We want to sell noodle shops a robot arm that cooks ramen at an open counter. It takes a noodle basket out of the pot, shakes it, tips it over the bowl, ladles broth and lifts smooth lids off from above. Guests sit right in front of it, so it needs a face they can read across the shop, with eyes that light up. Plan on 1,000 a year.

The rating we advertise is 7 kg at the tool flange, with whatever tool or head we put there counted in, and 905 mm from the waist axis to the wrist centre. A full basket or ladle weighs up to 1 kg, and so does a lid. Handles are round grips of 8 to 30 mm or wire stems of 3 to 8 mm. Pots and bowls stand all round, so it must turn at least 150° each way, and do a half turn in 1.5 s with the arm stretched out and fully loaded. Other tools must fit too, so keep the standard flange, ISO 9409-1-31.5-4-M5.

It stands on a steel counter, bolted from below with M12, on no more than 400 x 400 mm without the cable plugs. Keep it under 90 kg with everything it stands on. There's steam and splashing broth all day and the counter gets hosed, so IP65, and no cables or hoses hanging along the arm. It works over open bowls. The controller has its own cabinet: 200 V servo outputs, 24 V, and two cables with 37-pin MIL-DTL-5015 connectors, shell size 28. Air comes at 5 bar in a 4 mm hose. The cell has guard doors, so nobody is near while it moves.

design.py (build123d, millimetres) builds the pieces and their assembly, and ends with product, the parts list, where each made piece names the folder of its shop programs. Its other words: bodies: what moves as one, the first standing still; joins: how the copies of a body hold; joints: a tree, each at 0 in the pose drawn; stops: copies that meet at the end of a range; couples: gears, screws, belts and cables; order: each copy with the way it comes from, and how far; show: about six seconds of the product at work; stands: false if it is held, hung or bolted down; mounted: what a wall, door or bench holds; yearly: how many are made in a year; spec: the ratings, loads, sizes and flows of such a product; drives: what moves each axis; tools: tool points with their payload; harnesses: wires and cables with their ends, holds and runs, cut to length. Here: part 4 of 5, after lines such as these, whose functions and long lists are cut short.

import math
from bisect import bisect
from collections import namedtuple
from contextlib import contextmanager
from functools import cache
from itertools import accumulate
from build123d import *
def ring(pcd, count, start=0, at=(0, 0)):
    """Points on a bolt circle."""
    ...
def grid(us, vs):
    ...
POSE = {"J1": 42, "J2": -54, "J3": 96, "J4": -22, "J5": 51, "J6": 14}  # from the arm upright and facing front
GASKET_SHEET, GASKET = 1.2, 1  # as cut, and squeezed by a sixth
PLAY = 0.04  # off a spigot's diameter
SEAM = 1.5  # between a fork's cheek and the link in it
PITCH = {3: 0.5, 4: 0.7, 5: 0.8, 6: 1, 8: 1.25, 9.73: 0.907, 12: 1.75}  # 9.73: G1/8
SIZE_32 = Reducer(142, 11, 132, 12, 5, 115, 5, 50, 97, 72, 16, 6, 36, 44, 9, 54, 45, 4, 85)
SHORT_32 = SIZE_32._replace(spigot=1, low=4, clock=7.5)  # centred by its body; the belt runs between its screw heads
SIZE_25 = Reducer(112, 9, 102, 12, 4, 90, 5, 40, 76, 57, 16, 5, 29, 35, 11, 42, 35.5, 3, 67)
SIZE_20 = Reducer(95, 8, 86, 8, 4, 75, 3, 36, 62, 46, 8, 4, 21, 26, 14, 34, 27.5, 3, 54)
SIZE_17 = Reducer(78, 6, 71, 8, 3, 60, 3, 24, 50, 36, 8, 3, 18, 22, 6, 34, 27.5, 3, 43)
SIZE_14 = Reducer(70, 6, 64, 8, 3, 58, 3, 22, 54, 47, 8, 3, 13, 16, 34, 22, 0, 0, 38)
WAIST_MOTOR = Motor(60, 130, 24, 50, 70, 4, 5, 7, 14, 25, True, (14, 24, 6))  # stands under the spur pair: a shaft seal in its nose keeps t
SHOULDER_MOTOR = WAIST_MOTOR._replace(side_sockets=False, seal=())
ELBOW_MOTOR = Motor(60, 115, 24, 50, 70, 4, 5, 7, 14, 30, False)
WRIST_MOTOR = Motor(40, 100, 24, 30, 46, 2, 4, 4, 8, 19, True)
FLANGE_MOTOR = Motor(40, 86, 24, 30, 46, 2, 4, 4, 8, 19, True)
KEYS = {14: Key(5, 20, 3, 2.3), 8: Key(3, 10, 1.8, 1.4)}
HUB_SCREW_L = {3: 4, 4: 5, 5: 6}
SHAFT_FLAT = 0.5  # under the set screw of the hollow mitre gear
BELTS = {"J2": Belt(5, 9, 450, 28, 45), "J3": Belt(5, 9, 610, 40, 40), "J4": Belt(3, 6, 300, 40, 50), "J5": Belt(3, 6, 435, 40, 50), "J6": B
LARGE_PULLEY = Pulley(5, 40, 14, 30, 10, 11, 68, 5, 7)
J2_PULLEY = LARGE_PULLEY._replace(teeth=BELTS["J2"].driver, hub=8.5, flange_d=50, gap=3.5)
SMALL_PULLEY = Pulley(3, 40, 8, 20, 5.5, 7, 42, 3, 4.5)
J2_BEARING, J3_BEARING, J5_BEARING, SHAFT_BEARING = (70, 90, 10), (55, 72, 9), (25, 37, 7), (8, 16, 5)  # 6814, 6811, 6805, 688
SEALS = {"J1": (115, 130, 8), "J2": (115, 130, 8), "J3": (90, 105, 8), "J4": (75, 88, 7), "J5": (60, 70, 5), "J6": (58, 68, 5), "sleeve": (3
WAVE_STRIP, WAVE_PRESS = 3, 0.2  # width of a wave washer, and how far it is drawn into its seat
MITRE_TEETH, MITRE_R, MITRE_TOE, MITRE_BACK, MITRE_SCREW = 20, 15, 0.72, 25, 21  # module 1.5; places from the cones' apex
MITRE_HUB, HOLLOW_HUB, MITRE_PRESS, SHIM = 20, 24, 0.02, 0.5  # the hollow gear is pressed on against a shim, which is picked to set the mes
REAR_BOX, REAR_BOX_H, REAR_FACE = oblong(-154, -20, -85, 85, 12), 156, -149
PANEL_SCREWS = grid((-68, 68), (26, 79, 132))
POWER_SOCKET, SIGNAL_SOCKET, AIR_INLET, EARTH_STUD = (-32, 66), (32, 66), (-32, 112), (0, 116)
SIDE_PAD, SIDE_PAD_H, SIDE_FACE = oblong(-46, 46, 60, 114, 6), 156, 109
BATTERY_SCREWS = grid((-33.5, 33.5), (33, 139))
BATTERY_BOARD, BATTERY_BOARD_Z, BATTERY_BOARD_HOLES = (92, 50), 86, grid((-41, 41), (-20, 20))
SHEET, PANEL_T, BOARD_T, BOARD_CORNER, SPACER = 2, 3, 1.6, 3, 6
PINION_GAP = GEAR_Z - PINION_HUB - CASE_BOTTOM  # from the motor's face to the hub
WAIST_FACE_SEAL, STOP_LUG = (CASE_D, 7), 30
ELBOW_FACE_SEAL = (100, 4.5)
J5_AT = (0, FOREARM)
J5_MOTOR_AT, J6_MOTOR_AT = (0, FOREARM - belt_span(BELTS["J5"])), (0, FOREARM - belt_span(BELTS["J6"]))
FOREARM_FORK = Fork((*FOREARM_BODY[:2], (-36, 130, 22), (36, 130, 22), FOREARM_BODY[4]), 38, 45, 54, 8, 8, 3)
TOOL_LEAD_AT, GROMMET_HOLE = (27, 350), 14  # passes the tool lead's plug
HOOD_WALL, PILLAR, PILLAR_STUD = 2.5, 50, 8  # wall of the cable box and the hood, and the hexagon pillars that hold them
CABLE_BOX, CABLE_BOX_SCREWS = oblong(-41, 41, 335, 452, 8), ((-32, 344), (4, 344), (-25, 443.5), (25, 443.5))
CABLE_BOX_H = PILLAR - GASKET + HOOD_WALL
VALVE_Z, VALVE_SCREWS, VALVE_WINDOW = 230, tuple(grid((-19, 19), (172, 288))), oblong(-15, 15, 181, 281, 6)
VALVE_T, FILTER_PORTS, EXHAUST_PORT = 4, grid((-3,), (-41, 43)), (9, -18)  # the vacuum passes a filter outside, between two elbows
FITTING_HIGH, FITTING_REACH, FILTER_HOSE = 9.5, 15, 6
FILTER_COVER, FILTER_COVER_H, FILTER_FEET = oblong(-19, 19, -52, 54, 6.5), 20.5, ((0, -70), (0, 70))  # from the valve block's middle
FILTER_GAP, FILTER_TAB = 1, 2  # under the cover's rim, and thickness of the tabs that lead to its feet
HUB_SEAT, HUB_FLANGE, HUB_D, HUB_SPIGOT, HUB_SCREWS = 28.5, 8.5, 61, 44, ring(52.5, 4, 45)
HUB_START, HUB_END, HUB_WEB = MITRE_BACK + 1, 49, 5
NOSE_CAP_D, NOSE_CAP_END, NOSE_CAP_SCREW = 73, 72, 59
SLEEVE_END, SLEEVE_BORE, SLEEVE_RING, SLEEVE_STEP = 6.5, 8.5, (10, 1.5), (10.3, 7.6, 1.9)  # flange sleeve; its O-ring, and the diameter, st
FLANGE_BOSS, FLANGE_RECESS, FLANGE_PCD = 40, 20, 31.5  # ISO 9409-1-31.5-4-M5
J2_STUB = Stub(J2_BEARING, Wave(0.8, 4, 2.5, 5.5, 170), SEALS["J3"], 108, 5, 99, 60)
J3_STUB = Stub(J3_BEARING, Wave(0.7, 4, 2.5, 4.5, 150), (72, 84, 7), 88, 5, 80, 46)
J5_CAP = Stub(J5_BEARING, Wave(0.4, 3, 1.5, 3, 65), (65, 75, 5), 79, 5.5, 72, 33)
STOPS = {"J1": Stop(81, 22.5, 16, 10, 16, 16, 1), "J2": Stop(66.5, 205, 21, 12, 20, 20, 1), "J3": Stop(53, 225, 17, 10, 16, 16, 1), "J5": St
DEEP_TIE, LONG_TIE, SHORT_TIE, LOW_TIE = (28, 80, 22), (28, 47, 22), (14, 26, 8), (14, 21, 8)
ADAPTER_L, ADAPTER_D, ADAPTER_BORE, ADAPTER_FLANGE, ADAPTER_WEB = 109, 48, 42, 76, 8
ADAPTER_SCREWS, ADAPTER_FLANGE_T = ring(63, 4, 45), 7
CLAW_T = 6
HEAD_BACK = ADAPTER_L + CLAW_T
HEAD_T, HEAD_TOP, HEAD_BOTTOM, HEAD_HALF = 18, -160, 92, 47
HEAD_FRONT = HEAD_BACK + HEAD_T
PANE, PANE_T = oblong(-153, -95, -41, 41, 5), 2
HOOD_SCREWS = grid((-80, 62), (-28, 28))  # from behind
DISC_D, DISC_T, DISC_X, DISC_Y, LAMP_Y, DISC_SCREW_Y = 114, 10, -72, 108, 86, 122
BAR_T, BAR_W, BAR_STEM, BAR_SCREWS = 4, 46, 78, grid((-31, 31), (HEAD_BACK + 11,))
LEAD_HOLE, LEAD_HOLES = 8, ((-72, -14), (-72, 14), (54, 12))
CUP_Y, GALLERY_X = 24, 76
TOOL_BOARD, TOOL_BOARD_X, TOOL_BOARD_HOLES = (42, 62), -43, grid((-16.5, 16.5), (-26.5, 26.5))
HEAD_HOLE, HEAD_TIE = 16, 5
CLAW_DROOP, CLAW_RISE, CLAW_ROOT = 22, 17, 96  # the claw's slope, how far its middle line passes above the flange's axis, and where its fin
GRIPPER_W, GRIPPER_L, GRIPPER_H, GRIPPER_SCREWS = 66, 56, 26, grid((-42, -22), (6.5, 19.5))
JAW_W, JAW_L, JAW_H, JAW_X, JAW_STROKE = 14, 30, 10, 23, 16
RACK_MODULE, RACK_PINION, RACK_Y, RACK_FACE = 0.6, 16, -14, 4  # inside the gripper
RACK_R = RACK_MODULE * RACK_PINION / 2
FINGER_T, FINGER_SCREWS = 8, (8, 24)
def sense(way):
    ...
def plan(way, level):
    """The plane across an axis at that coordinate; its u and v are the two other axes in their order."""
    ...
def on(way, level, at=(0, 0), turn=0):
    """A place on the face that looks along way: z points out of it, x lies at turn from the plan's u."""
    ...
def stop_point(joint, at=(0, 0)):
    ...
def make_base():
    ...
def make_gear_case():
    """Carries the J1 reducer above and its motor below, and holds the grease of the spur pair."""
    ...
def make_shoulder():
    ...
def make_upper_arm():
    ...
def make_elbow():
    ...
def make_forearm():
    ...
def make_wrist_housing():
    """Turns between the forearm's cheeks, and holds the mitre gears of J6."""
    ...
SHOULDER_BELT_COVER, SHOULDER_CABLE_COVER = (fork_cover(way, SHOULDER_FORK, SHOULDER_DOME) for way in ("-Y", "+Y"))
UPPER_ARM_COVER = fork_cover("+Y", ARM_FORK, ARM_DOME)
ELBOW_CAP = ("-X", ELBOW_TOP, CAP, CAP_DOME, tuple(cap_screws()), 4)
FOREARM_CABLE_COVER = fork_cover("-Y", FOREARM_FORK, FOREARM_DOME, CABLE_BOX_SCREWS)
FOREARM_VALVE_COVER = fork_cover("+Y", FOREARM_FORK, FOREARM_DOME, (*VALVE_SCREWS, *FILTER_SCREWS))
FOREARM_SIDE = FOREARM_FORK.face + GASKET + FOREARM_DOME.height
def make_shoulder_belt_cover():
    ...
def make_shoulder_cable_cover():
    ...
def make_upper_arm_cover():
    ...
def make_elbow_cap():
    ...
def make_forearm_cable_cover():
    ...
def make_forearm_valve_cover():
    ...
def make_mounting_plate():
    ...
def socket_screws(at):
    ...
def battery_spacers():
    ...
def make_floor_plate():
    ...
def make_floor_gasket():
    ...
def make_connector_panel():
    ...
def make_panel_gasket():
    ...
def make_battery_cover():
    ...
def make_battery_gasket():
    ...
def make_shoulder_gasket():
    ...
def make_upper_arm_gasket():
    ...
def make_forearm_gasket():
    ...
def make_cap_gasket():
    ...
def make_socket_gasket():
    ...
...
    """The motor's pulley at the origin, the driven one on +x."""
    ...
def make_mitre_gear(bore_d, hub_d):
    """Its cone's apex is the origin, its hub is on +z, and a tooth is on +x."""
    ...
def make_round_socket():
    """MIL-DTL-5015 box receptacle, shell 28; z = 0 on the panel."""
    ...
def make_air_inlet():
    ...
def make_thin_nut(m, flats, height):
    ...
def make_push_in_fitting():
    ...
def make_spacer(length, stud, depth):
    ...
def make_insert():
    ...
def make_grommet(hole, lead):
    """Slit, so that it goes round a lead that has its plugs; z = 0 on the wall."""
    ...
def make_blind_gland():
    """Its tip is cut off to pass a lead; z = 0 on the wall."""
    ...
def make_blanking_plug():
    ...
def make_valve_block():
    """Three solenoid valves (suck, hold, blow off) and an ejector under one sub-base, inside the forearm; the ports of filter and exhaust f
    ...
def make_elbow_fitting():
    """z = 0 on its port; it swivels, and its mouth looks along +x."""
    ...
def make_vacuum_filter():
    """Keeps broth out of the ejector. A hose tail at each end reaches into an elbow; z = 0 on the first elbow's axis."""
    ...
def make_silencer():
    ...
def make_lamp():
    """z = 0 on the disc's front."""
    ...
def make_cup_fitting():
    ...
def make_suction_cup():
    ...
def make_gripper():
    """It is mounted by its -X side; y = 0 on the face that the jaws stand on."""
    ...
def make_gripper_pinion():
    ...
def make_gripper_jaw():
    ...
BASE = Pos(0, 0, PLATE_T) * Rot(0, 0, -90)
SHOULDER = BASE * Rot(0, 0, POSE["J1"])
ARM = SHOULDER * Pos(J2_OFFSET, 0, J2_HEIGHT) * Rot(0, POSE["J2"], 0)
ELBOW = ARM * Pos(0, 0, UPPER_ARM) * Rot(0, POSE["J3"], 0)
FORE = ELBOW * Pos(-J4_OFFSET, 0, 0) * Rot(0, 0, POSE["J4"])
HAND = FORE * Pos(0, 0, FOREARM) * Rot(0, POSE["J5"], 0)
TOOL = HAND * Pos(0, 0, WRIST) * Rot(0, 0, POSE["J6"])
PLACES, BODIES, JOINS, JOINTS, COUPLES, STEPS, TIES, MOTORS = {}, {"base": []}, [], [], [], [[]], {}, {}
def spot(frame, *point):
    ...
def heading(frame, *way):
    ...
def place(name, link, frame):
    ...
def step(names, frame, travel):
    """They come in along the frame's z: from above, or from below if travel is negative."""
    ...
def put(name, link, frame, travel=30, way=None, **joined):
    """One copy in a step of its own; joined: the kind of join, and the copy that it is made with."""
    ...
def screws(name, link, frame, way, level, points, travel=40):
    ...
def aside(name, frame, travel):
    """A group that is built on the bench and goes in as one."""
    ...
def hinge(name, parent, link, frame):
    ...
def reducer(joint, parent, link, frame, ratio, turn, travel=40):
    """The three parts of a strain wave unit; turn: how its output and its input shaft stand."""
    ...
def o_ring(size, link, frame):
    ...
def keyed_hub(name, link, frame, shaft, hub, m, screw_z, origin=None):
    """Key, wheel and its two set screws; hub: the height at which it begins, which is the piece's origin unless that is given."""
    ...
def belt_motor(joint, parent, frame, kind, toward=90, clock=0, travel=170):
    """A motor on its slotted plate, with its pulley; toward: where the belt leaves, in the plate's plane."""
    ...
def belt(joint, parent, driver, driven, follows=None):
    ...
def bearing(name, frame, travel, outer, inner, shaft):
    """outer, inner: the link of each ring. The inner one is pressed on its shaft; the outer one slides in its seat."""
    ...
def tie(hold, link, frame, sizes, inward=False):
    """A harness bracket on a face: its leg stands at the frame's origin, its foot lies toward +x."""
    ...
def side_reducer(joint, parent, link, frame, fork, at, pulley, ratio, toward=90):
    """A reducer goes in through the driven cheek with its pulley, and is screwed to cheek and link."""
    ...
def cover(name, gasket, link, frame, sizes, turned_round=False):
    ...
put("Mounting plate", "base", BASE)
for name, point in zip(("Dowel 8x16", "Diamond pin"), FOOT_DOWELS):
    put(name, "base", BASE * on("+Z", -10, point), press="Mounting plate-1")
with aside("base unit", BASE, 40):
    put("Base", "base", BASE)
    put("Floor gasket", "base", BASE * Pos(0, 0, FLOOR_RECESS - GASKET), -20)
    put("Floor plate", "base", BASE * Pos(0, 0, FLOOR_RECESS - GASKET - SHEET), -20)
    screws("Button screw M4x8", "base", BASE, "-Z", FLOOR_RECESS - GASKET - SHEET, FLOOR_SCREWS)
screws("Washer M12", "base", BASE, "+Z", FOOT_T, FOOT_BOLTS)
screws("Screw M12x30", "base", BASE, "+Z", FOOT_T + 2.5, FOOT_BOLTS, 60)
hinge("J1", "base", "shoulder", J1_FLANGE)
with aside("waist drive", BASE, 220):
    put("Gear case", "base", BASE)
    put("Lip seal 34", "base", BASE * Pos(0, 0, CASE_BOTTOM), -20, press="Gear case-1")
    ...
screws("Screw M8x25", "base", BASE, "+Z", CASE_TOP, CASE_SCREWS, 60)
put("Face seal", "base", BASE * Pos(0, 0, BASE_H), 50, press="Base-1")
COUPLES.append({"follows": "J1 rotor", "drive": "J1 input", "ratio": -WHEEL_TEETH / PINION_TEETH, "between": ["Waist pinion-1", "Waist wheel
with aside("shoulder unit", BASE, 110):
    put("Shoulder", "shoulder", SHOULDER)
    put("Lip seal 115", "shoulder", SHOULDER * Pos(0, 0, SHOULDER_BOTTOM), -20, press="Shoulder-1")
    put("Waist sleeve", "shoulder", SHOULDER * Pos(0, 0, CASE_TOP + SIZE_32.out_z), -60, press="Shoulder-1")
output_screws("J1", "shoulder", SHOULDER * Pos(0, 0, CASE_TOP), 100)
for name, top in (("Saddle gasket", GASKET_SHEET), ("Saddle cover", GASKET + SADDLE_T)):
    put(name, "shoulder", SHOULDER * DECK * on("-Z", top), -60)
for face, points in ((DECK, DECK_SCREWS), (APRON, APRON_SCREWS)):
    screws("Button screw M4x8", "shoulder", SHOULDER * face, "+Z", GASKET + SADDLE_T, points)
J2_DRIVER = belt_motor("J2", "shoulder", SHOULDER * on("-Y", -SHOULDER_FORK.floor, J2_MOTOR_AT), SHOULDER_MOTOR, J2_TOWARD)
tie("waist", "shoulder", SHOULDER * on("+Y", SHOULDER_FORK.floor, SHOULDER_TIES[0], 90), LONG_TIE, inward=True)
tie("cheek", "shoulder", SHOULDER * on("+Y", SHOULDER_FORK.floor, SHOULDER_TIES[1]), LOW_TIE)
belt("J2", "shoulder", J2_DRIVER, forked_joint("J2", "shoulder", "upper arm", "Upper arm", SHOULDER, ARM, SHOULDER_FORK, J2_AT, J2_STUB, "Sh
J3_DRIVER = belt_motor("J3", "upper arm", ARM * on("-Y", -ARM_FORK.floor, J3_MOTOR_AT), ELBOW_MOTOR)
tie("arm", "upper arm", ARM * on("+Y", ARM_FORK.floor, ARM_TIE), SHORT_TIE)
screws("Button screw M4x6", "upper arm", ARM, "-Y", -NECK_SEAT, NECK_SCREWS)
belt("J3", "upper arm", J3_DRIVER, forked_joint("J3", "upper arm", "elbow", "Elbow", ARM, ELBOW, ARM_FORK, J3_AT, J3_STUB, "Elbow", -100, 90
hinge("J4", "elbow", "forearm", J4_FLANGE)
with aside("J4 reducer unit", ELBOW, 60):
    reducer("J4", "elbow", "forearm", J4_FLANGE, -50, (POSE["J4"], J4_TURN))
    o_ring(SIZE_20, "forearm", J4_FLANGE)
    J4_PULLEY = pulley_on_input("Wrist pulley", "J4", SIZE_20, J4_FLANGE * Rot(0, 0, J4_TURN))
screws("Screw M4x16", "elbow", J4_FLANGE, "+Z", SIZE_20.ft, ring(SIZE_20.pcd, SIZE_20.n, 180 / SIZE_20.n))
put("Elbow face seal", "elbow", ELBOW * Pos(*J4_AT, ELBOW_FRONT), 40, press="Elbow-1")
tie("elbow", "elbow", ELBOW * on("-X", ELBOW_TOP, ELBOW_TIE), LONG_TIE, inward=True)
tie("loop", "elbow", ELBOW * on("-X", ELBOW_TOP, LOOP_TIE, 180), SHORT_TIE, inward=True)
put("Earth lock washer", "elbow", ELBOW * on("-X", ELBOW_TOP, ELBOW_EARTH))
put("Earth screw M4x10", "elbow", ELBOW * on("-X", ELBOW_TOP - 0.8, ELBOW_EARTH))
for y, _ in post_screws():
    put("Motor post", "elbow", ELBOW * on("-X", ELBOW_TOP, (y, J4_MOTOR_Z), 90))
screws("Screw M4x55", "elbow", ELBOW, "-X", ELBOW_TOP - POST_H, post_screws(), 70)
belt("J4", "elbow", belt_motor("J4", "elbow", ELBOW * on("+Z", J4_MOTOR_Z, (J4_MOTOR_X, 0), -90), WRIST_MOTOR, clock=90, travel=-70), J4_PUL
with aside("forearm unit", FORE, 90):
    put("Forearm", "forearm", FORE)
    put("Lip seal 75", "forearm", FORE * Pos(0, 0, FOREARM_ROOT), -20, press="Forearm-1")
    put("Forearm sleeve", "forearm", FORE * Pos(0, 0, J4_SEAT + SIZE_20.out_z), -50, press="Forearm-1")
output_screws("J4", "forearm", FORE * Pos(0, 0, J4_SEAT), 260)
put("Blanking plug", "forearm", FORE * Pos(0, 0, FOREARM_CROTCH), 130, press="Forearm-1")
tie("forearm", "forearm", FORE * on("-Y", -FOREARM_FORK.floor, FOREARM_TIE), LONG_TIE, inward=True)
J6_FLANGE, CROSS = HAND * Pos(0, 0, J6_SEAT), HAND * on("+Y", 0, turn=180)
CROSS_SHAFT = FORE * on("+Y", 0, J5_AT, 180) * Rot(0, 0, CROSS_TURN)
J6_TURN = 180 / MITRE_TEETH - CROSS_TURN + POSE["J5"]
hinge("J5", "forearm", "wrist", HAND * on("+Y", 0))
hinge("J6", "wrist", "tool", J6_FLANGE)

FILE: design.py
hinge("cross shaft", "wrist", "cross shaft", CROSS * Pos(0, 0, HUB_END))
with aside("wrist unit", HAND, 120):
    put("Wrist housing", "wrist", HAND)
    put("Lip seal 60", "wrist", CROSS * Pos(0, 0, SEAM - FOREARM_FORK.gap), -20, press="Wrist housing-1")
    put("Lip seal 65", "wrist", CROSS * on("-Z", FOREARM_FORK.gap - SEAM), -20, press="Wrist housing-1")
put("Wrist sleeve", "wrist", CROSS * Pos(0, 0, -WRIST_CENTRE), -90, press="Wrist housing-1")  # a mandrel through the nose turns its socket onto J6
J5_PULLEY = side_reducer("J5", "forearm", "wrist", FORE, FOREARM_FORK, J5_AT, "Wrist pulley", -50)
with aside("J6 reducer unit", HAND, 50):
    reducer("J6", "wrist", "tool", J6_FLANGE, -50, (POSE["J6"], J6_TURN))
    o_ring(SIZE_14, "tool", J6_FLANGE)
    put("Mitre shim", "J6 input", HAND * Pos(0, 0, MITRE_BACK), -30)
    put("Hollow mitre gear", "J6 input", HAND * Rot(0, 0, J6_TURN), -30, press="J6 reducer input-1")
    put("Set screw M3x4", "J6 input", HAND * Rot(0, 0, J6_TURN) * on("+X", SIZE_14.shaft / 2 - SHAFT_FLAT + HUB_SCREW_L[3], (0, MITRE_SCREW)), 15)
screws("Cover screw M3x10", "wrist", J6_FLANGE, "+Z", SIZE_14.ft, ring(SIZE_14.pcd, SIZE_14.n, 180 / SIZE_14.n))
with aside("nose cap unit", HAND, 40):
    put("Nose cap", "wrist", HAND)
    put("Lip seal 58", "wrist", HAND * on("-Z", NOSE_CAP_END), -20, press="Nose cap-1")
for way in ("-X", "+Y"):
    screws("Nose screw M4x6", "wrist", HAND, way, sense(way) * ((SIZE_14.body - PLAY) / 2 + 6), [(0, NOSE_CAP_SCREW)], 15)
with aside("flange unit", HAND, 80):
    put("Tool flange", "tool", TOOL)
    put("Flange sleeve", "tool", TOOL, 80, press="Tool flange-1")
    put("O-ring 10", "tool", HAND * Pos(0, 0, SLEEVE_STEP[1] + SLEEVE_STEP[2] / 2), -10)
screws("Flange screw M3x8", "tool", TOOL, "+Z", -9, ring(SIZE_14.out_pcd, SIZE_14.out_n, 180 / SIZE_14.out_n))
with aside("cross shaft unit", CROSS, 70):
    put("Cross shaft", "cross shaft", CROSS_SHAFT)
    bearing("Shaft bearing", CROSS * Pos(0, 0, HUB_START), 50, "wrist", "cross shaft", "Cross shaft-1")
    with aside("hub unit", CROSS, 50):
        put("Wrist hub", "wrist", CROSS)
        put("Dowel 6x20", "wrist", CROSS * on("+Z", HUB_SEAT, *stop_point("J5")), press="Wrist hub-1")
        put("Stop sleeve 6", "wrist", CROSS * on("+Z", FOREARM_FORK.gap + 0.5, *stop_point("J5")), press="Dowel 6x20-1")
        bearing("J5 bearing", CROSS * Pos(0, 0, FOREARM_FORK.gap), 20, "forearm", "wrist", "Wrist hub-1")
    bearing("Shaft bearing", CROSS * Pos(0, 0, HUB_END - SHAFT_BEARING[2]), 30, "wrist", "cross shaft", "Cross shaft-1")
    keyed_hub("Mitre gear", "cross shaft", CROSS_SHAFT, SHAFT_BEARING[0], MITRE_KEY, 3, MITRE_SCREW, origin=0)
screws("Screw M3x10", "wrist", CROSS, "+Z", HUB_SEAT + HUB_WEB, HUB_SCREWS)
J5_CHEEK = FORE * on("+Y", FOREARM_FORK.floor, J5_AT, 180)
with aside("bearing cap unit", J5_CHEEK, 40):
    put("Bearing cap", "forearm", J5_CHEEK)
    put("J5 wave washer", "forearm", J5_CHEEK, -30)
screws("Screw M3x12", "forearm", J5_CHEEK, "+Z", J5_CAP.t, ring(J5_CAP.pcd, 6))
put("Shim", "cross shaft", CROSS_SHAFT * Pos(0, 0, HUB_END))
J6_PULLEY = keyed_hub("Small pulley", "cross shaft", CROSS_SHAFT, SHAFT_BEARING[0], CROSS_PULLEY, SMALL_PULLEY.m, CROSS_PULLEY + SMALL_PULLEY.hub / 2)
COUPLES.append({"follows": "cross shaft", "drive": "J6 input", "ratio": -1, "between": ["Mitre gear-1", "Hollow mitre gear-1"]})
belt("J6", "forearm", belt_motor("J6", "forearm", FORE * on("+Y", FOREARM_FORK.floor, J6_MOTOR_AT, 180), FLANGE_MOTOR), J6_PULLEY, "cross shaft")
belt("J5", "forearm", belt_motor("J5", "forearm", FORE * on("-Y", -FOREARM_FORK.floor, J5_MOTOR_AT), WRIST_MOTOR, clock=180), J5_PULLEY)

# ---- Tool head
CLAW = TOOL * Rot(0, 0, -CLAW_DROOP) * Pos(0, 0, ADAPTER_L)
CLAW_HUB = CLAW * Pos(-CLAW_RISE, CLAW_ROOT, -GRIPPER_W / 2)
GRIPPER = CLAW_HUB * Rot(0, 90, 0) * Pos(0, 0, -GRIPPER_H / 2)
with aside("adapter unit", TOOL, 30):
    put("Tool adapter", "tool", TOOL)
    put("Dowel 5x12", "tool", TOOL * Pos(FLANGE_PCD / 2, 0, -5), -20, press="Tool adapter-1")
ADAPTER_ON = screws("Screw M5x14", "tool", TOOL, "+Z", ADAPTER_WEB, ring(FLANGE_PCD, 4, 45), 140)[-1]
# The tool lead's coil covers these screws, so it goes in after them, its straight end first through the wrist; the cable cover goes on over that end.
cover("Forearm cable cover", "Forearm gasket", "forearm", FORE, FOREARM_CABLE_COVER)
put("Grommet", "forearm", FORE * on("-Y", -FOREARM_SIDE, TOOL_LEAD_AT), press="Forearm cable cover-1")
with aside("claw", TOOL, 30):
    put("Claw bracket", "tool", CLAW)
    JAWS = {link: GRIPPER * Pos(0, 0, GRIPPER_H / 2) * Rot(0, turn, 0) * Pos(JAW_X, 0, 0) for link, turn in (("rear jaw", 0), ("front jaw", 180))}
    PINION = GRIPPER * on("+Y", RACK_Y, (0, GRIPPER_H / 2), 90)
    hinge("gripper pinion", "tool", "gripper pinion", PINION)
    step([place("Gripper", "tool", GRIPPER), place("Gripper pinion", "gripper pinion", PINION), *[place("Gripper jaw", link, frame) for link, frame in JAWS.items()]], CLAW, -60)
    screws("Button screw M4x12", "tool", GRIPPER, "-X", -GRIPPER_W / 2 - CLAW_T, GRIPPER_SCREWS)
    for (link, frame), name, k in zip(JAWS.items(), ("Rear claw finger", "Claw finger"), (-1, 1)):
        put(name, link, CLAW_HUB * Pos(0, 0, k * (JAW_STROKE + FINGER_T / 2) - FINGER_T / 2) * Rot(0, 0, 90), 40, GRIPPER * on("+Y", 0))
        screws("Button screw M4x12", link, frame, "+X", JAW_W / 2, grid(FINGER_SCREWS, (0,)))
        JOINTS.append({"name": link, "type": "slide", "on": "tool", "moves": link, "at": spot(frame, 0, 0, 0), "axis": heading(frame, -1, 0, 0), "range": [0, JAW_STROKE]})
COUPLES.append({"follows": "gripper pinion", "drive": "rear jaw", "ratio": -math.degrees(1 / RACK_R), "between": ["Gripper pinion-1", "Gripper jaw-1"]})
COUPLES.append({"follows": "front jaw", "drive": "gripper pinion", "ratio": -math.radians(RACK_R), "between": ["Gripper jaw-2", "Gripper pinion-1"]})
LAMPS = [TOOL * Pos(DISC_X, y, HEAD_BACK + DISC_T) for y in (-LAMP_Y, LAMP_Y)]
with aside("face", TOOL, 60):
    put("Head plate", "tool", TOOL)
    put("Head pane", "tool", TOOL * Pos(0, 0, HEAD_FRONT - PANE_T - 1), glue="Head plate-1")
    for way in ("-Y", "+Y"):
        screws("Set screw M8x8", "tool", TOOL, way, sense(way) * HEAD_HALF, [(GALLERY_X, HEAD_BACK + HEAD_T / 2)])  # sealed plugs of the vacuum gallery
        cup = TOOL * on("+X", HEAD_BOTTOM, (sense(way) * CUP_Y, HEAD_BACK + HEAD_T / 2))
        step([place("Cup fitting", "tool", cup), place("Suction cup", "tool", cup)], cup, 20)
    put("Push-in fitting", "tool", TOOL * Pos(GALLERY_X, 0, HEAD_FRONT))
    tie("head", "tool", TOOL * Pos(HEAD_TIE, 0, HEAD_FRONT), SHORT_TIE)
    screws("Spacer", "tool", TOOL, "+Z", HEAD_FRONT, tool_spacers())
    put("Tool board", "tool", TOOL * Pos(TOOL_BOARD_X, 0, HEAD_FRONT + SPACER))
    screws("Button screw M3x5", "tool", TOOL, "+Z", HEAD_FRONT + SPACER + BOARD_T, tool_spacers())
    put("Lamp bar", "tool", TOOL * Pos(HEAD_TOP + BAR_T, 0, HEAD_BACK - BAR_T) * Rot(0, 0, 180), -30)
    screws("Head screw M5x12", "tool", TOOL, "-X", HEAD_TOP - BAR_T, BAR_SCREWS)
    for lamp, k in zip(LAMPS, (-1, 1)):
        put("Lamp disc", "tool", TOOL * Pos(DISC_X, k * DISC_Y, HEAD_BACK) * Rot(0, 0, 90 - 90 * k))
        screws("Disc screw M3x10", "tool", TOOL, "-Z", HEAD_BACK - BAR_T, [(DISC_X, k * DISC_SCREW_Y)])
        put("Lamp", "tool", lamp, 60)
        put("Lamp nut", "tool", lamp * on("-Z", -DISC_T - BAR_T), 50)
for x, y in ADAPTER_SCREWS:  # brought in from the side, beside the adapter's tube
    STEPS[-1].append({"put": [place("Head screw M5x20", "tool", TOOL * on("-Z", ADAPTER_L - ADAPTER_FLANGE_T, (x, y)))], "path": [heading(TOOL, 0, 0, -45), heading(TOOL, math.copysign(90, x), 0, 0)]})

# ---- Panels and covers, once the harness lies
PANEL_FACE = REAR_FACE - GASKET - PANEL_T
put("Panel gasket", "base", BASE * plan("X", REAR_FACE - GASKET).location, -30)
with aside("connector panel unit", BASE * on("-X", 0), 40):
    put("Connector panel", "base", BASE * plan("X", PANEL_FACE).location)
    for name, point in (("Power socket", POWER_SOCKET), ("Signal socket", SIGNAL_SOCKET)):
        put("Socket gasket", "base", BASE * on("-X", PANEL_FACE, point))
        put(name, "base", BASE * on("-X", PANEL_FACE - GASKET, point))
        screws("Button screw M3x8", "base", BASE, "-X", PANEL_FACE - GASKET - 3, socket_screws(point))
    put("Air inlet", "base", BASE * on("-X", PANEL_FACE, AIR_INLET))
    put("Air inlet nut", "base", BASE * on("+X", PANEL_FACE + PANEL_T, AIR_INLET))
    put("Earth lock washer", "base", BASE * on("+X", PANEL_FACE + PANEL_T, EARTH_STUD))
    put("Earth screw M4x5", "base", BASE * on("+X", PANEL_FACE + PANEL_T + 0.8, EARTH_STUD))
screws("Button screw M4x10", "base", BASE, "-X", PANEL_FACE, PANEL_SCREWS)
put("Battery gasket", "base", BASE * plan("Y", SIDE_FACE + GASKET).location, -30)
with aside("battery unit", BASE * on("+Y", 0), 60):
    put("Battery cover", "base", BASE * plan("Y", SIDE_FACE + GASKET + PANEL_T).location)
    screws("Spacer", "base", BASE, "-Y", SIDE_FACE + GASKET, battery_spacers())
    put("Battery board", "base", BASE * on("-Y", SIDE_FACE + GASKET - SPACER, (0, BATTERY_BOARD_Z), 90))
    screws("Button screw M3x5", "base", BASE, "-Y", SIDE_FACE + GASKET - SPACER - BOARD_T, battery_spacers())
screws("Button screw M4x10", "base", BASE, "+Y", SIDE_FACE + GASKET + PANEL_T, BATTERY_SCREWS)
cover("Shoulder belt cover", "Shoulder gasket", "shoulder", SHOULDER, SHOULDER_BELT_COVER)
cover("Shoulder cable cover", "Shoulder gasket", "shoulder", SHOULDER, SHOULDER_CABLE_COVER)
for turned_round in (False, True):
    cover("Upper arm cover", "Upper arm gasket", "upper arm", ARM, UPPER_ARM_COVER, turned_round)
cover("Elbow cap", "Cap gasket", "elbow", ELBOW, ELBOW_CAP)
cover("Forearm valve cover", "Forearm gasket", "forearm", FORE, FOREARM_VALVE_COVER)
VALVES = FORE * on("+Y", FOREARM_SIDE + GASKET, (0, VALVE_Z), 180)
put("Valve gasket", "forearm", FORE * on("+Y", FOREARM_SIDE, turn=180))
put("Valve block", "forearm", VALVES)
screws("Cover screw M3x10", "forearm", FORE, "+Y", FOREARM_SIDE + GASKET + VALVE_T, VALVE_SCREWS)
put("Silencer", "forearm", VALVES * on("+Z", VALVE_T, EXHAUST_PORT))
FITTINGS = [VALVES * on("+Z", VALVE_T, port, turn) for port, turn in zip(FILTER_PORTS, (90, -90))]
FILTER = FITTINGS[0] * on("+X", 0, (0, FITTING_HIGH))
with aside("filter unit", VALVES, 30):  # each elbow's stud turns in its body
    put("Vacuum filter", "forearm", FILTER)
    for frame, travel in zip(FITTINGS, (-20, 20)):
        put("Elbow fitting", "forearm", frame, travel, FILTER, press="Vacuum filter-1")
FILTER_RIM = VALVES * Pos(0, 0, VALVE_T + FILTER_GAP)
put("Filter cover", "forearm", FILTER_RIM, 40)
screws("Button screw M3x12", "forearm", FILTER_RIM, "+Z", FILTER_TAB, FILTER_FEET)
put("Box gasket", "forearm", FORE * on("-Y", -FOREARM_SIDE), 70)
BOX = FORE * on("-Y", -FOREARM_SIDE - GASKET)
put("Box floor", "forearm", BOX, 70)
screws("Pillar", "forearm", BOX, "+Z", SHEET, CABLE_BOX_SCREWS)
put("Box rim gasket", "forearm", BOX * Pos(0, 0, SHEET), 70)
BOX_RIM = BOX * Pos(0, 0, SHEET + GASKET)
put("Cable box", "forearm", BOX_RIM, 70)
for gland in box_glands():
    put("Blind gland", "forearm", BOX_RIM * gland, press="Cable box-1")
screws("Button screw M3x8", "forearm", BOX_RIM, "+Z", CABLE_BOX_H, CABLE_BOX_SCREWS)
for point in LEAD_HOLES:
    put("Lead grommet", "tool", TOOL * on("+Z", HEAD_FRONT, point), 8, press="Head plate-1")
put("Hood gasket", "tool", TOOL * Pos(0, 0, HEAD_FRONT), 80)
with aside("hood unit", TOOL, 80):
    put("Hood", "tool", TOOL * Pos(0, 0, HEAD_FRONT + GASKET))
    JOINS.extend([copy, "Hood-1", "press"] for copy in screws("Insert M3", "tool", TOOL, "-Z", HEAD_FRONT + PILLAR, HOOD_SCREWS, 70))  # knurled, and melted in
    screws("Pillar", "tool", TOOL, "-Z", HEAD_FRONT + PILLAR, HOOD_SCREWS, 70)
screws("Head screw M3x30", "tool", TOOL, "-Z", HEAD_BACK - BAR_T, HOOD_SCREWS[:2])
screws("Head screw M3x25", "tool", TOOL, "-Z", HEAD_BACK, HOOD_SCREWS[2:])


def copies(name, piece):
    return [frame * piece for frame in PLACES[name]]


if __name__ == "__main__":
    assembly = Compound(children=[
        *copies("Mounting plate", make_mounting_plate()),  # Mounting plate
        *copies("Base", make_base()),  # Base
        *copies("Shoulder", make_shoulder()),  # Shoulder
        *copies("Upper arm", make_upper_arm()),  # Upper arm
        *copies("Elbow", make_elbow()),  # Elbow
        *copies("Forearm", make_forearm()),  # Forearm
        *copies("Wrist housing", make_wrist_housing()),  # Wrist housing
        *copies("Shoulder belt cover", make_shoulder_belt_cover()),  # Shoulder belt cover
        *copies("Shoulder cable cover", make_shoulder_cable_cover()),  # Shoulder cable cover
        *copies("Upper arm cover", make_upper_arm_cover()),  # Upper arm cover
        *copies("Elbow cap", make_elbow_cap()),  # Elbow cap
        *copies("Forearm cable cover", make_forearm_cable_cover()),  # Forearm cable cover
        *copies("Forearm valve cover", make_forearm_valve_cover()),  # Forearm valve cover
        *copies("Gear case", make_gear_case()),  # Gear case
        *copies("Floor plate", make_floor_plate()),  # Floor plate
        *copies("Connector panel", make_connector_panel()),  # Connector panel
        *copies("Deep tie bracket", make_deep_tie_bracket()),  # Deep tie bracket
        *copies("Long tie bracket", make_long_tie_bracket()),  # Long tie bracket
        *copies("Short tie bracket", make_short_tie_bracket()),  # Short tie bracket
        *copies("Low tie bracket", make_low_tie_bracket()),  # Low tie bracket
        *copies("Battery cover", make_battery_cover()),  # Battery cover
        *copies("Large motor plate", make_large_motor_plate()),  # Large motor plate
        *copies("Small motor plate", make_small_motor_plate()),  # Small motor plate
        *copies("Floor gasket", make_floor_gasket()),  # Floor gasket
        *copies("Panel gasket", make_panel_gasket()),  # Panel gasket
        *copies("Battery gasket", make_battery_gasket()),  # Battery gasket
        *copies("Shoulder gasket", make_shoulder_gasket()),  # Shoulder gasket
        *copies("Upper arm gasket", make_upper_arm_gasket()),  # Upper arm gasket
        *copies("Forearm gasket", make_forearm_gasket()),  # Forearm gasket
        *copies("Cap gasket", make_cap_gasket()),  # Cap gasket
        *copies("Socket gasket", make_socket_gasket()),  # Socket gasket
        *copies("Valve gasket", make_valve_gasket()),  # Valve gasket
        *copies("Box gasket", make_box_gasket()),  # Box gasket
        *copies("Hood gasket", make_hood_gasket()),  # Hood gasket
        *copies("Motor post", make_motor_post()),  # Motor post
        *copies("Shoulder pulley", make_shoulder_pulley()),  # Shoulder pulley
        *copies("Elbow pulley", make_elbow_pulley()),  # Elbow pulley
        *copies("Wrist pulley", make_wrist_pulley()),  # Wrist pulley
        *copies("Tool adapter", make_tool_adapter()),  # Tool adapter
        *copies("Bearing cap", make_bearing_cap()),  # Bearing cap
        *copies("Nose cap", make_nose_cap()),  # Nose cap
        *copies("Waist wheel", make_waist_wheel()),  # Waist wheel
        *copies("Waist pinion", make_waist_pinion()),  # Waist pinion
        *copies("Shoulder stub", make_shoulder_stub()),  # Shoulder stub
        *copies("Elbow stub", make_elbow_stub()),  # Elbow stub
        *copies("Wrist hub", make_wrist_hub()),  # Wrist hub
        *copies("Waist stop", make_waist_stop()),  # Waist stop
        *copies("Shoulder stop", make_shoulder_stop()),  # Shoulder stop
        *copies("Elbow stop", make_elbow_stop()),  # Elbow stop
        *copies("Cross shaft", make_cross_shaft()),  # Cross shaft
        *copies("Waist sleeve", make_waist_sleeve()),  # Waist sleeve
        *copies("Forearm sleeve", make_forearm_sleeve()),  # Forearm sleeve
        *copies("Wrist sleeve", make_wrist_sleeve()),  # Wrist sleeve
        *copies("Flange sleeve", make_flange_sleeve()),  # Flange sleeve
        *copies("Tool flange", make_tool_flange()),  # Tool flange
        *copies("Saddle cover", make_saddle_cover()),  # Saddle cover
        *copies("Saddle gasket", make_saddle_gasket()),  # Saddle gasket
        *copies("Box floor", make_box_floor()),  # Box floor
        *copies("Box rim gasket", make_box_rim_gasket()),  # Box rim gasket
        *copies("Cable box", make_cable_box()),  # Cable box
        *copies("Filter cover", make_filter_cover()),  # Filter cover
        *copies("Hood", make_hood()),  # Hood
        *copies("Battery board", make_battery_board()),  # Battery board
        *copies("Tool board", make_tool_board()),  # Tool board
        *copies("Head plate", make_head_plate()),  # Head plate
        *copies("Lamp bar", make_lamp_bar()),  # Lamp bar
        *copies("Head pane", make_head_pane()),  # Head pane
        *copies("Lamp disc", make_lamp_disc()),  # Lamp disc
        *copies("Claw bracket", make_claw_bracket()),  # Claw bracket
        *copies("Claw finger", make_claw_finger()),  # Claw finger
        *copies("Rear claw finger", make_rear_claw_finger()),  # Rear claw finger
        *copies("J1 reducer", make_reducer_housing(SIZE_32)),  # J1 reducer
        *copies("J1 reducer output", make_reducer_output(SIZE_32)),  # J1 reducer output
        *copies("J1 reducer input", make_reducer_input(SIZE_32)),  # J1 reducer input
        *copies("J1 motor", make_motor_case(WAIST_MOTOR)),  # J1 motor
        *copies("J1 rotor", make_motor_rotor(WAIST_MOTOR, PINION_GAP)),  # J1 rotor
        *copies("J2 reducer", make_reducer_housing(SHORT_32)),  # J2 reducer
        *copies("J2 reducer output", make_reducer_output(SHORT_32)),  # J2 reducer output
        *copies("J2 reducer input", make_reducer_input(SHORT_32)),  # J2 reducer input
        *copies("J2 motor", make_motor_case(SHOULDER_MOTOR)),  # J2 motor
        *copies("J2 rotor", make_motor_rotor(SHOULDER_MOTOR, J2_PULLEY.gap)),  # J2 rotor
        *copies("J3 reducer", make_reducer_housing(SIZE_25)),  # J3 reducer
        *copies("J3 reducer output", make_reducer_output(SIZE_25)),  # J3 reducer output
        *copies("J3 reducer input", make_reducer_input(SIZE_25)),  # J3 reducer input
        *copies("J3 motor", make_motor_case(ELBOW_MOTOR)),  # J3 motor
        *copies("J3 rotor", make_motor_rotor(ELBOW_MOTOR, LARGE_PULLEY.gap)),  # J3 rotor
        *copies("J4 reducer", make_reducer_housing(SIZE_20)),  # J4 reducer
        *copies("J4 reducer output", make_reducer_output(SIZE_20)),  # J4 reducer output
        *copies("J4 reducer input", make_reducer_input(SIZE_20)),  # J4 reducer input
        *copies("J4 motor", make_motor_case(WRIST_MOTOR)),  # J4 motor
        *copies("J4 rotor", make_motor_rotor(WRIST_MOTOR, SMALL_PULLEY.gap)),  # J4 rotor
        *copies("J5 reducer", make_reducer_housing(SIZE_17)),  # J5 reducer
        *copies("J5 reducer output", make_reducer_output(SIZE_17)),  # J5 reducer output
        *copies("J5 reducer input", make_reducer_input(SIZE_17)),  # J5 reducer input
        *copies("J5 motor", make_motor_case(WRIST_MOTOR)),  # J5 motor
        *copies("J5 rotor", make_motor_rotor(WRIST_MOTOR, SMALL_PULLEY.gap)),  # J5 rotor
        *copies("J6 reducer", make_reducer_housing(SIZE_14)),  # J6 reducer
        *copies("J6 reducer output", make_reducer_output(SIZE_14)),  # J6 reducer output
        *copies("J6 reducer input", make_reducer_input(SIZE_14)),  # J6 reducer input
        *copies("J6 motor", make_motor_case(FLANGE_MOTOR)),  # J6 motor
        *copies("J6 rotor", make_motor_rotor(FLANGE_MOTOR, SMALL_PULLEY.gap)),  # J6 rotor
        *copies("J2 bearing outer ring", make_outer_ring(*J2_BEARING)),  # J2 bearing outer ring
        *copies("J2 bearing inner ring", make_inner_ring(*J2_BEARING)),  # J2 bearing inner ring
        *copies("J3 bearing outer ring", make_outer_ring(*J3_BEARING)),  # J3 bearing outer ring
        *copies("J3 bearing inner ring", make_inner_ring(*J3_BEARING)),  # J3 bearing inner ring
        *copies("J5 bearing outer ring", make_outer_ring(*J5_BEARING)),  # J5 bearing outer ring
        *copies("J5 bearing inner ring", make_inner_ring(*J5_BEARING)),  # J5 bearing inner ring
        *copies("Shaft bearing outer ring", make_outer_ring(*SHAFT_BEARING)),  # Shaft bearing outer ring
        *copies("Shaft bearing inner ring", make_inner_ring(*SHAFT_BEARING)),  # Shaft bearing inner ring
        *copies("J2 wave washer", make_wave_washer(J2_STUB)),  # J2 wave washer
        *copies("J3 wave washer", make_wave_washer(J3_STUB)),  # J3 wave washer
        *copies("J5 wave washer", make_wave_washer(J5_CAP)),  # J5 wave washer
        *copies("J2 belt", make_belt(BELTS["J2"])),  # J2 belt
        *copies("J3 belt", make_belt(BELTS["J3"])),  # J3 belt
        *copies("J4 belt", make_belt(BELTS["J4"])),  # J4 belt
        *copies("J5 belt", make_belt(BELTS["J5"])),  # J5 belt
        *copies("J6 belt", make_belt(BELTS["J6"])),  # J6 belt
        *copies("Large pulley", make_flanged_pulley(LARGE_PULLEY)),  # Large pulley
        *copies("J2 motor pulley", make_flanged_pulley(J2_PULLEY)),  # J2 motor pulley
        *copies("Small pulley", make_flanged_pulley(SMALL_PULLEY)),  # Small pulley
        *copies("Mitre gear", make_mitre_gear(8, MITRE_HUB)),  # Mitre gear
        *copies("Hollow mitre gear", make_mitre_gear(16, HOLLOW_HUB)),  # Hollow mitre gear

        *copies("Lip seal 115", make_lip_seal(*SEALS["J1"])),  # Lip seal 115
        *copies("Lip seal 90", make_lip_seal(*SEALS["J3"])),  # Lip seal 90
        *copies("Lip seal 75", make_lip_seal(*SEALS["J4"])),  # Lip seal 75
        *copies("Lip seal 72", make_lip_seal(*J3_STUB.seal)),  # Lip seal 72
        *copies("Lip seal 65", make_lip_seal(*J5_CAP.seal)),  # Lip seal 65
        *copies("Lip seal 60", make_lip_seal(*SEALS["J5"])),  # Lip seal 60
        *copies("Lip seal 58", make_lip_seal(*SEALS["J6"])),  # Lip seal 58
        *copies("Lip seal 34", make_lip_seal(*SEALS["sleeve"])),  # Lip seal 34
        *copies("Lip seal 14", make_lip_seal(*WAIST_MOTOR.seal)),  # Lip seal 14
        *copies("O-ring 85", make_o_ring(SIZE_32.oring)),  # O-ring 85
        *copies("O-ring 67", make_o_ring(SIZE_25.oring)),  # O-ring 67
        *copies("O-ring 54", make_o_ring(SIZE_20.oring)),  # O-ring 54
        *copies("O-ring 43", make_o_ring(SIZE_17.oring)),  # O-ring 43
        *copies("O-ring 38", make_o_ring(SIZE_14.oring)),  # O-ring 38
        *copies("O-ring 10", make_o_ring(*SLEEVE_RING)),  # O-ring 10
        *copies("Stop sleeve 6", make_stop_sleeve(STOPS["J5"])),  # Stop sleeve 6
        *copies("Stop sleeve 10", make_stop_sleeve(STOPS["J1"])),  # Stop sleeve 10
        *copies("Stop sleeve 12", make_stop_sleeve(STOPS["J2"])),  # Stop sleeve 12
        *copies("Face seal", make_face_seal(*WAIST_FACE_SEAL)),  # Face seal
        *copies("Elbow face seal", make_face_seal(*ELBOW_FACE_SEAL)),  # Elbow face seal
        *copies("Power socket", make_round_socket()),  # Power socket
        *copies("Signal socket", make_round_socket()),  # Signal socket
        *copies("Air inlet", make_air_inlet()),  # Air inlet
        *copies("Air inlet nut", make_thin_nut(12, 14, 4)),  # Air inlet nut
        *copies("Push-in fitting", make_push_in_fitting()),  # Push-in fitting
        *copies("Spacer", make_spacer(SPACER, 3, 5)),  # Spacer
        *copies("Pillar", make_spacer(PILLAR, PILLAR_STUD, 10)),  # Pillar
        *copies("Grommet", make_grommet(GROMMET_HOLE, 4.5)),  # Grommet
        *copies("Lead grommet", make_grommet(LEAD_HOLE, 4)),  # Lead grommet
        *copies("Blind gland", make_blind_gland()),  # Blind gland
        *copies("Blanking plug", make_blanking_plug()),  # Blanking plug
        *copies("Valve block", make_valve_block()),  # Valve block
        *copies("Elbow fitting", make_elbow_fitting()),  # Elbow fitting
        *copies("Vacuum filter", make_vacuum_filter()),  # Vacuum filter
        *copies("Silencer", make_silencer()),  # Silencer
        *copies("Lamp", make_lamp()),  # Lamp
        *copies("Lamp nut", make_ring(22, 29, 5)),  # Lamp nut
        *copies("Cup fitting", make_cup_fitting()),  # Cup fitting
        *copies("Suction cup", make_suction_cup()),  # Suction cup
        *copies("Gripper", make_gripper()),  # Gripper
        *copies("Gripper jaw", make_gripper_jaw()),  # Gripper jaw
        *copies("Gripper pinion", make_gripper_pinion()),  # Gripper pinion
        *copies("Shim", make_ring(8.05, 10.4, SHIM)),  # Shim
        *copies("Mitre shim", make_ring(16.1, 22, SHIM)),  # Mitre shim
        *copies("Key 3x10", make_key(KEYS[8])),  # Key 3x10
        *copies("Key 5x20", make_key(KEYS[14])),  # Key 5x20
        *copies("Washer M12", make_ring(13, 24, 2.5)),  # Washer M12
        *copies("Earth lock washer", make_lock_washer()),  # Earth lock washer
        *copies("Insert M3", make_insert()),  # Insert M3
        *copies("Button screw M3x5", make_button_screw(3, 5)),  # Button screw M3x5
        *copies("Button screw M3x8", make_button_screw(3, 8)),  # Button screw M3x8
        *copies("Button screw M3x12", make_button_screw(3, 12)),  # Button screw M3x12
        *copies("Button screw M4x6", make_button_screw(4, 6)),  # Button screw M4x6
        *copies("Button screw M4x8", make_button_screw(4, 8)),  # Button screw M4x8
        *copies("Button screw M4x10", make_button_screw(4, 10)),  # Button screw M4x10
        *copies("Button screw M4x12", make_button_screw(4, 12)),  # Button screw M4x12
        *copies("Cover screw M3x10", make_cap_screw(3, 10)),  # Cover screw M3x10
        *copies("Cover screw M4x12", make_cap_screw(4, 12)),  # Cover screw M4x12
        *copies("Cover screw M4x16", make_cap_screw(4, 16)),  # Cover screw M4x16
        *copies("Disc screw M3x10", make_button_screw(3, 10)),  # Disc screw M3x10
        *copies("Dowel 5x12", make_dowel(5, 12)),  # Dowel 5x12
        *copies("Dowel 6x20", make_dowel(6, 20)),  # Dowel 6x20
        *copies("Dowel 8x16", make_dowel(8, 16)),  # Dowel 8x16
        *copies("Diamond pin", make_diamond_pin(8, 16, 10)),  # Diamond pin
        *copies("Earth screw M4x5", make_button_screw(4, 5)),  # Earth screw M4x5
        *copies("Earth screw M4x10", make_button_screw(4, 10)),  # Earth screw M4x10
        *copies("Flange screw M3x8", make_cap_screw(3, 8)),  # Flange screw M3x8
        *copies("Head screw M3x25", make_cap_screw(3, 25)),  # Head screw M3x25
        *copies("Head screw M3x30", make_cap_screw(3, 30)),  # Head screw M3x30
        *copies("Head screw M5x12", make_cap_screw(5, 12)),  # Head screw M5x12
        *copies("Head screw M5x20", make_cap_screw(5, 20)),  # Head screw M5x20
        *copies("Nose screw M4x6", make_set_screw(4, 6)),  # Nose screw M4x6
        *copies("Screw M3x8", make_cap_screw(3, 8)),  # Screw M3x8
        *copies("Screw M3x10", make_cap_screw(3, 10)),  # Screw M3x10
        *copies("Screw M3x12", make_cap_screw(3, 12)),  # Screw M3x12
        *copies("Screw M4x8", make_cap_screw(4, 8)),  # Screw M4x8
        *copies("Screw M4x10", make_cap_screw(4, 10)),  # Screw M4x10
        *copies("Screw M4x12", make_cap_screw(4, 12)),  # Screw M4x12
        *copies("Screw M4x14", make_cap_screw(4, 14)),  # Screw M4x14
        *copies("Screw M4x16", make_cap_screw(4, 16)),  # Screw M4x16
        *copies("Screw M4x55", make_cap_screw(4, 55)),  # Screw M4x55
        *copies("Screw M5x12", make_cap_screw(5, 12)),  # Screw M5x12
        *copies("Screw M5x14", make_cap_screw(5, 14)),  # Screw M5x14
        *copies("Screw M5x16", make_cap_screw(5, 16)),  # Screw M5x16
        *copies("Screw M5x20", make_cap_screw(5, 20)),  # Screw M5x20
        *copies("Screw M6x20", make_cap_screw(6, 20)),  # Screw M6x20
        *copies("Screw M8x25", make_cap_screw(8, 25)),  # Screw M8x25
        *copies("Screw M12x30", make_cap_screw(12, 30)),  # Screw M12x30
        *copies("Set screw M3x4", make_set_screw(3, 4)),  # Set screw M3x4
        *copies("Set screw M4x5", make_set_screw(4, 5)),  # Set screw M4x5
        *copies("Set screw M5x6", make_set_screw(5, 6)),  # Set screw M5x6
        *copies("Set screw M8x8", make_set_screw(8, 8)),  # Set screw M8x8
    ])


# ======================================================================== Product
def made(folder, material, finish, **more):
    return {"folder": folder, "material": material, "finish": finish, **more}


def bought(name, material, finish, grams, *threads, **more):
    return {"bought": name, "material": material, "finish": finish, "grams": grams, **({"threads": sum(threads, [])} if threads else {}), **more}


def threads(m, points, start, end, male=False, pitch=None):
    return [{"male": male, "d": m, "pitch": pitch or PITCH[m], "from": [*p, start], "to": [*p, end]} for p in points]


def cross_thread(m, start, end, z, count=2):
    """For a hub's set screws, on +X and +Y."""
    return [{"male": False, "d": m, "pitch": PITCH[m], "from": [end * u, end * v, z], "to": [start * u, start * v, z]} for u, v in ((1, 0), (0, 1))[:count]]


def pulley_piece(pulley, width, grams):
    name = f"timing pulley HTD {pulley.pitch}M, {pulley.teeth} teeth, {width} mm belt, bore {pulley.bore} with keyway"
    return bought(name, "aluminium", "aluminium", grams, cross_thread(pulley.m, pulley.bore / 2, pulley.hub_d / 2, pulley.hub / 2))


def wave_washer_piece(stub, grams):
    wave, outside = stub.wave, stub.bearing[1] - 0.6
    name = f"wave washer for a {stub.bearing[1]} mm bearing, {outside:g} x {outside - 2 * WAVE_STRIP:g} x {wave.t}, {wave.free} high when free, {wave.force} N at {wave.fitted}"
    return bought(name, "spring steel", "blackened steel", grams, flexible=True)


def reducer_pieces(joint, size, name, grams):
    return {
        f"{joint} reducer": bought(name, "alloy steel", "grey steel", grams[0]),
        f"{joint} reducer output": bought(name, "bearing steel", "bright steel", grams[1], threads(size.out_m, ring(size.out_pcd, size.out_n, 180 / size.out_n), size.out_z, size.out_z - 2 * size.out_m)),
        f"{joint} reducer input": bought(name, "alloy steel", "bright steel", grams[2], *([threads(size.in_m, ring(size.in_pcd, 6), -size.low, 2 * size.in_m + 1 - size.low)] if size.in_m else [])),
    }


def motor_pieces(joint, name, grams):
    name = f"AC servo motor 200 V {name}, 24 V holding brake, absolute encoder"
    return {f"{joint} motor": bought(name, "steel", "black paint", grams[0]), f"{joint} rotor": bought(name, "steel", "bright steel", grams[1])}


def bearing_pieces(name, number, sizes, grams):
    what = f"sealed thin section ball bearing {number}-2RS, {sizes[0]} x {sizes[1]} x {sizes[2]}"
    return {f"{name} outer ring": bought(what, "bearing steel", "bright steel", 0.6 * grams), f"{name} inner ring": bought(what, "bearing steel", "bright steel", 0.4 * grams)}


CAST, WHITE, STAINLESS, MIDDLE = "aluminium A356", "white paint", "stainless steel 304", [(0, 0)]
GRIPPER_UNIT = "rack and pinion servo gripper, 24 V motor, self-locking, 2 x 16 stroke, 140 N"
CUP_UNIT = "food-grade silicone vacuum cup with bellows, 30 across and 31 high, on a G1/8 nipple, 24 N"
LAMP_UNIT = "signal lamp 22 mm, green LED, 24 V 0.5 W, potted with its lead, IP67 front and rear, with nut"
INLET_UNIT = "push-in bulkhead union for 4 mm hose, M12x1, with nut"
PIECES = {
    "Mounting plate": made("mounting_plate", STAINLESS, "stainless steel"),
    "Base": made("base", CAST, WHITE),
    "Shoulder": made("shoulder", CAST, WHITE),
    "Upper arm": made("upper_arm", CAST, WHITE),
    "Elbow": made("elbow", CAST, WHITE),
    "Forearm": made("forearm", CAST, WHITE),
    "Wrist housing": made("wrist_housing", CAST, WHITE),
    "Shoulder belt cover": made("shoulder_belt_cover", CAST, WHITE),
    "Shoulder cable cover": made("shoulder_cable_cover", CAST, WHITE),
    "Upper arm cover": made("upper_arm_cover", CAST, WHITE),
    "Elbow cap": made("elbow_cap", CAST, WHITE),
    "Forearm cable cover": made("forearm_cable_cover", CAST, WHITE),
    "Forearm valve cover": made("forearm_valve_cover", CAST, WHITE),
    "Gear case": made("gear_case", CAST, "aluminium"),
    "Floor plate": made("floor_plate", "steel DC01", "zinc steel"),
    "Connector panel": made("connector_panel", "steel DC01", "zinc steel"),
    "Deep tie bracket": made("deep_tie_bracket", "steel DC01", "zinc steel"),
    "Long tie bracket": made("long_tie_bracket", "steel DC01", "zinc steel"),
    "Short tie bracket": made("short_tie_bracket", "steel DC01", "zinc steel"),
    "Low tie bracket": made("low_tie_bracket", "steel DC01", "zinc steel"),
    "Battery cover": made("battery_cover", "steel DC01", WHITE),
    "Large motor plate": made("large_motor_plate", "mild steel S235", "zinc steel"),
    "Small motor plate": made("small_motor_plate", "mild steel S235", "zinc steel"),
    "Floor gasket": made("floor_gasket", "silicone", "light grey rubber"),
    "Panel gasket": made("panel_gasket", "silicone", "light grey rubber"),
    "Battery gasket": made("battery_gasket", "silicone", "light grey rubber"),
    "Shoulder gasket": made("shoulder_gasket", "silicone", "light grey rubber"),
    "Upper arm gasket": made("upper_arm_gasket", "silicone", "light grey rubber"),
    "Forearm gasket": made("forearm_gasket", "silicone", "light grey rubber"),
    "Cap gasket": made("cap_gasket", "silicone", "light grey rubber"),
    "Socket gasket": made("socket_gasket", "silicone", "light grey rubber"),
    "Valve gasket": made("valve_gasket", "silicone", "light grey rubber"),
    "Box gasket": made("box_gasket", "silicone", "light grey rubber"),
    "Hood gasket": made("hood_gasket", "silicone", "light grey rubber"),
    "Motor post": made("motor_post", "aluminium 6061-T6", "aluminium"),
    "Shoulder pulley": made("shoulder_pulley", "aluminium 6061-T6", "aluminium"),
    "Elbow pulley": made("elbow_pulley", "aluminium 6061-T6", "aluminium"),
    "Wrist pulley": made("wrist_pulley", "aluminium 6061-T6", "aluminium"),
    "Tool adapter": made("tool_adapter", "aluminium 6061-T6", "aluminium"),
    "Bearing cap": made("bearing_cap", "aluminium 6061-T6", "aluminium"),
    "Nose cap": made("nose_cap", "aluminium 6061-T6", WHITE),
    "Waist wheel": made("waist_wheel", "alloy steel 42CrMo4", "bright steel"),
    "Waist pinion": made("waist_pinion", "alloy steel 42CrMo4", "bright steel"),
    "Shoulder stub": made("shoulder_stub", "steel C45", "nickel"),
    "Elbow stub": made("elbow_stub", "steel C45", "nickel"),
    "Wrist hub": made("wrist_hub", "steel C45", "nickel"),
    "Waist stop": made("waist_stop", "alloy steel 42CrMo4", "nickel"),
    "Shoulder stop": made("shoulder_stop", "alloy steel 42CrMo4", "nickel"),
    "Elbow stop": made("elbow_stop", "alloy steel 42CrMo4", "nickel"),
    "Cross shaft": made("cross_shaft", "steel C45", "blackened steel"),
    "Waist sleeve": made("waist_sleeve", "acetal (POM)", "white plastic"),
    "Forearm sleeve": made("forearm_sleeve", "acetal (POM)", "white plastic"),
    "Wrist sleeve": made("wrist_sleeve", "acetal (POM)", "white plastic"),
    "Flange sleeve": made("flange_sleeve", "acetal (POM)", "white plastic"),
    "Tool flange": made("tool_flange", "stainless steel 303", "stainless steel"),
    "Saddle cover": made("saddle_cover", STAINLESS, "stainless steel"),
    "Saddle gasket": made("saddle_gasket", "silicone", "light grey rubber"),
    "Box floor": made("box_floor", "aluminium 5052-H32", "aluminium"),
    "Box rim gasket": made("box_rim_gasket", "silicone", "light grey rubber"),
    "Cable box": made("cable_box", "PC-ABS", "white plastic"),
    "Filter cover": made("filter_cover", "PC-ABS", "white plastic"),
    "Hood": made("hood", "PC-ABS", "white plastic"),
    "Battery board": made("battery_board", "FR4", "green"),
    "Tool board": made("tool_board", "FR4", "green"),
    "Head plate": made("head_plate", "aluminium 6061-T6", "black anodised aluminium"),
    "Lamp bar": made("lamp_bar", "aluminium 5052-H32", "black anodised aluminium"),
    "Head pane": made("head_pane", "acrylic", "#43304f plastic"),
    "Lamp disc": made("lamp_disc", "acetal (POM)", "black plastic"),
    "Claw bracket": made("claw_bracket", "aluminium 6061-T6", "black anodised aluminium"),
    "Claw finger": made("claw_finger", "aluminium 6061-T6", "aluminium"),
    "Rear claw finger": made("rear_claw_finger", "aluminium 6061-T6", "aluminium"),
    "J2 wave washer": wave_washer_piece(J2_STUB, 5),
    "J3 wave washer": wave_washer_piece(J3_STUB, 3.5),
    "J5 wave washer": wave_washer_piece(J5_CAP, 1),
    "J2 belt": bought("timing belt round-tooth 5 mm, 9 wide, endless, 450 long, 90 teeth", "rubber", "black rubber", 16, flexible=True),
    "J3 belt": bought("timing belt round-tooth 5 mm, 9 wide, endless, 610 long, 122 teeth", "rubber", "black rubber", 20, flexible=True),
    "J4 belt": bought("timing belt round-tooth 3 mm, 6 wide, endless, 300 long, 100 teeth", "rubber", "black rubber", 4, flexible=True),
    "J5 belt": bought("timing belt round-tooth 3 mm, 6 wide, endless, 435 long, 145 teeth", "rubber", "black rubber", 6, flexible=True),
    "J6 belt": bought("timing belt round-tooth 3 mm, 6 wide, endless, 312 long, 104 teeth", "rubber", "black rubber", 4, flexible=True),
    "Large pulley": pulley_piece(LARGE_PULLEY, 9, 115),
    "J2 motor pulley": pulley_piece(J2_PULLEY, 9, 60),
    "Small pulley": pulley_piece(SMALL_PULLEY, 6, 30),
    "Mitre gear": bought("hardened mitre bevel gear, module 1.5, 20 teeth, bore 8 with keyway", "alloy steel", "bright steel", 33, cross_thread(3, 4, MITRE_HUB / 2, MITRE_SCREW)),
    "Hollow mitre gear": bought("hardened mitre bevel gear, module 1.5, 20 teeth, bore 16", "alloy steel", "bright steel", 28, cross_thread(3, 8, HOLLOW_HUB / 2, MITRE_SCREW, 1)),
    "Lip seal 115": bought("rotary shaft seal 115 x 130 x 8, type A, FKM", "rubber FKM", "black rubber", 45),
    "Lip seal 90": bought("rotary shaft seal 90 x 105 x 8, type A, FKM", "rubber FKM", "black rubber", 36),
    "Lip seal 75": bought("rotary shaft seal 75 x 88 x 7, type A, FKM", "rubber FKM", "black rubber", 24),
    "Lip seal 72": bought("rotary shaft seal 72 x 84 x 7, type A, FKM", "rubber FKM", "black rubber", 21),
    "Lip seal 65": bought("rotary shaft seal 65 x 75 x 5, type A, FKM", "rubber FKM", "black rubber", 12),
    "Lip seal 60": bought("rotary shaft seal 60 x 70 x 5, type A, FKM", "rubber FKM", "black rubber", 11),
    "Lip seal 58": bought("rotary shaft seal 58 x 68 x 5, type A, FKM", "rubber FKM", "black rubber", 11),
    "Lip seal 34": bought("rotary shaft seal 34 x 45 x 7, type A, FKM", "rubber FKM", "black rubber", 9),
    "Lip seal 14": bought("rotary shaft seal 14 x 24 x 6, type A, FKM", "rubber FKM", "black rubber", 3),
    "O-ring 85": {"bought": "ORING 85x1.5"},
    "O-ring 67": {"bought": "ORING 67x1.5"},
    "O-ring 54": {"bought": "ORING 54x1.5"},
    "O-ring 43": {"bought": "ORING 43x1.5"},
    "O-ring 38": {"bought": "ORING 38x1.5"},
    "O-ring 10": {"bought": "ORING 10x1.5"},
    "Stop sleeve 6": bought("urethane buffer sleeve 6 x 9 x 10, 95 Shore A", "TPU", "#d08020 rubber", 0.4),
    "Stop sleeve 10": bought("urethane buffer sleeve 10 x 16 x 16, 95 Shore A", "TPU", "#d08020 rubber", 2.4),
    "Stop sleeve 12": bought("urethane buffer sleeve 12 x 20 x 20, 95 Shore A", "TPU", "#d08020 rubber", 5),
    "Face seal": bought("axial lip seal 182 x 196 x 7, FKM", "rubber FKM", "black rubber", 35),
    "Elbow face seal": bought("axial lip seal 86 x 100 x 4.5, FKM", "rubber FKM", "black rubber", 12),
    "Power socket": bought("box receptacle MIL-DTL-5015 shell 28, 37 pins, 13 A 500 V, key N", "aluminium", "nickel", 70),
    "Signal socket": bought("box receptacle MIL-DTL-5015 shell 28, 37 pins, 13 A 500 V, key W", "aluminium", "nickel", 70),
    "Air inlet": bought(INLET_UNIT, "brass", "nickel", 20, threads(12, MIDDLE, 0, -16, True, 1)),
    "Air inlet nut": bought(INLET_UNIT, "brass", "nickel", 2, threads(12, MIDDLE, 0, 4, pitch=1)),
    "Push-in fitting": bought("push-in fitting M5 for 3 mm hose", "brass", "nickel", 6, threads(5, MIDDLE, 0, -4, True)),
    "Spacer": bought("hexagon standoff M3x6, male and female", "brass", "nickel", 1.2, threads(3, MIDDLE, 0, -3, True), threads(3, MIDDLE, SPACER, 1)),
    "Pillar": bought("hexagon standoff M3x50, male and female", "brass", "nickel", 11, threads(3, MIDDLE, 0, -PILLAR_STUD, True), threads(3, MIDDLE, PILLAR, PILLAR - 10)),
    "Grommet": bought("slit push-in cable grommet for a 14 mm hole, 4.5 bore", "silicone", "black rubber", 1.3),
    "Lead grommet": bought("slit membrane grommet for an 8 mm hole, seals on leads of 2 to 4", "silicone", "black rubber", 0.4),
    "Blind gland": bought("closed cable sleeve grommet for a 10 mm hole", "silicone", "black rubber", 2),
    "Blanking plug": bought("blanking plug for a 56 mm hole", "silicone", "white rubber", 10),
    "Valve block": bought("vacuum ejector with three solenoid valves 24 V 1 W on a sealed sub-base, 4 and 3 mm ports", "aluminium", "aluminium", 150, threads(5, [*FILTER_PORTS, EXHAUST_PORT], VALVE_T, VALVE_T - 5)),
    "Elbow fitting": bought("swivel push-in elbow fitting M5 for 6 mm hose", "brass", "nickel", 18, threads(5, MIDDLE, 0, -3.5, True)),
    "Vacuum filter": bought("in-line vacuum filter with PU hose tails 6x4", "TPU", "white plastic", 5),
    "Silencer": bought("sintered exhaust silencer M5", "stainless steel", "stainless steel", 7, threads(5, MIDDLE, 0, -3.5, True)),
    "Lamp": bought(LAMP_UNIT, "PC", "#4dff9a plastic", 18, threads(22, MIDDLE, 0, -20, True, 1)),
    "Lamp nut": bought(LAMP_UNIT, "PA6", "black plastic", 2, threads(22, MIDDLE, 0, 5, pitch=1)),
    "Cup fitting": bought(CUP_UNIT, "brass", "nickel", 12.5, threads(9.73, MIDDLE, 0, -7.5, True)),
    "Suction cup": bought(CUP_UNIT, "silicone", "black rubber", 3.5),
    "Gripper": bought(GRIPPER_UNIT, "aluminium", "dark grey paint", 280, [{"male": False, "d": 4, "pitch": PITCH[4], "from": [-GRIPPER_W / 2, *p], "to": [7 - GRIPPER_W / 2, *p]} for p in GRIPPER_SCREWS]),
    "Gripper jaw": bought(GRIPPER_UNIT, "stainless steel", "stainless steel", 28),
    "Gripper pinion": bought(GRIPPER_UNIT, "steel", "bright steel", 5),
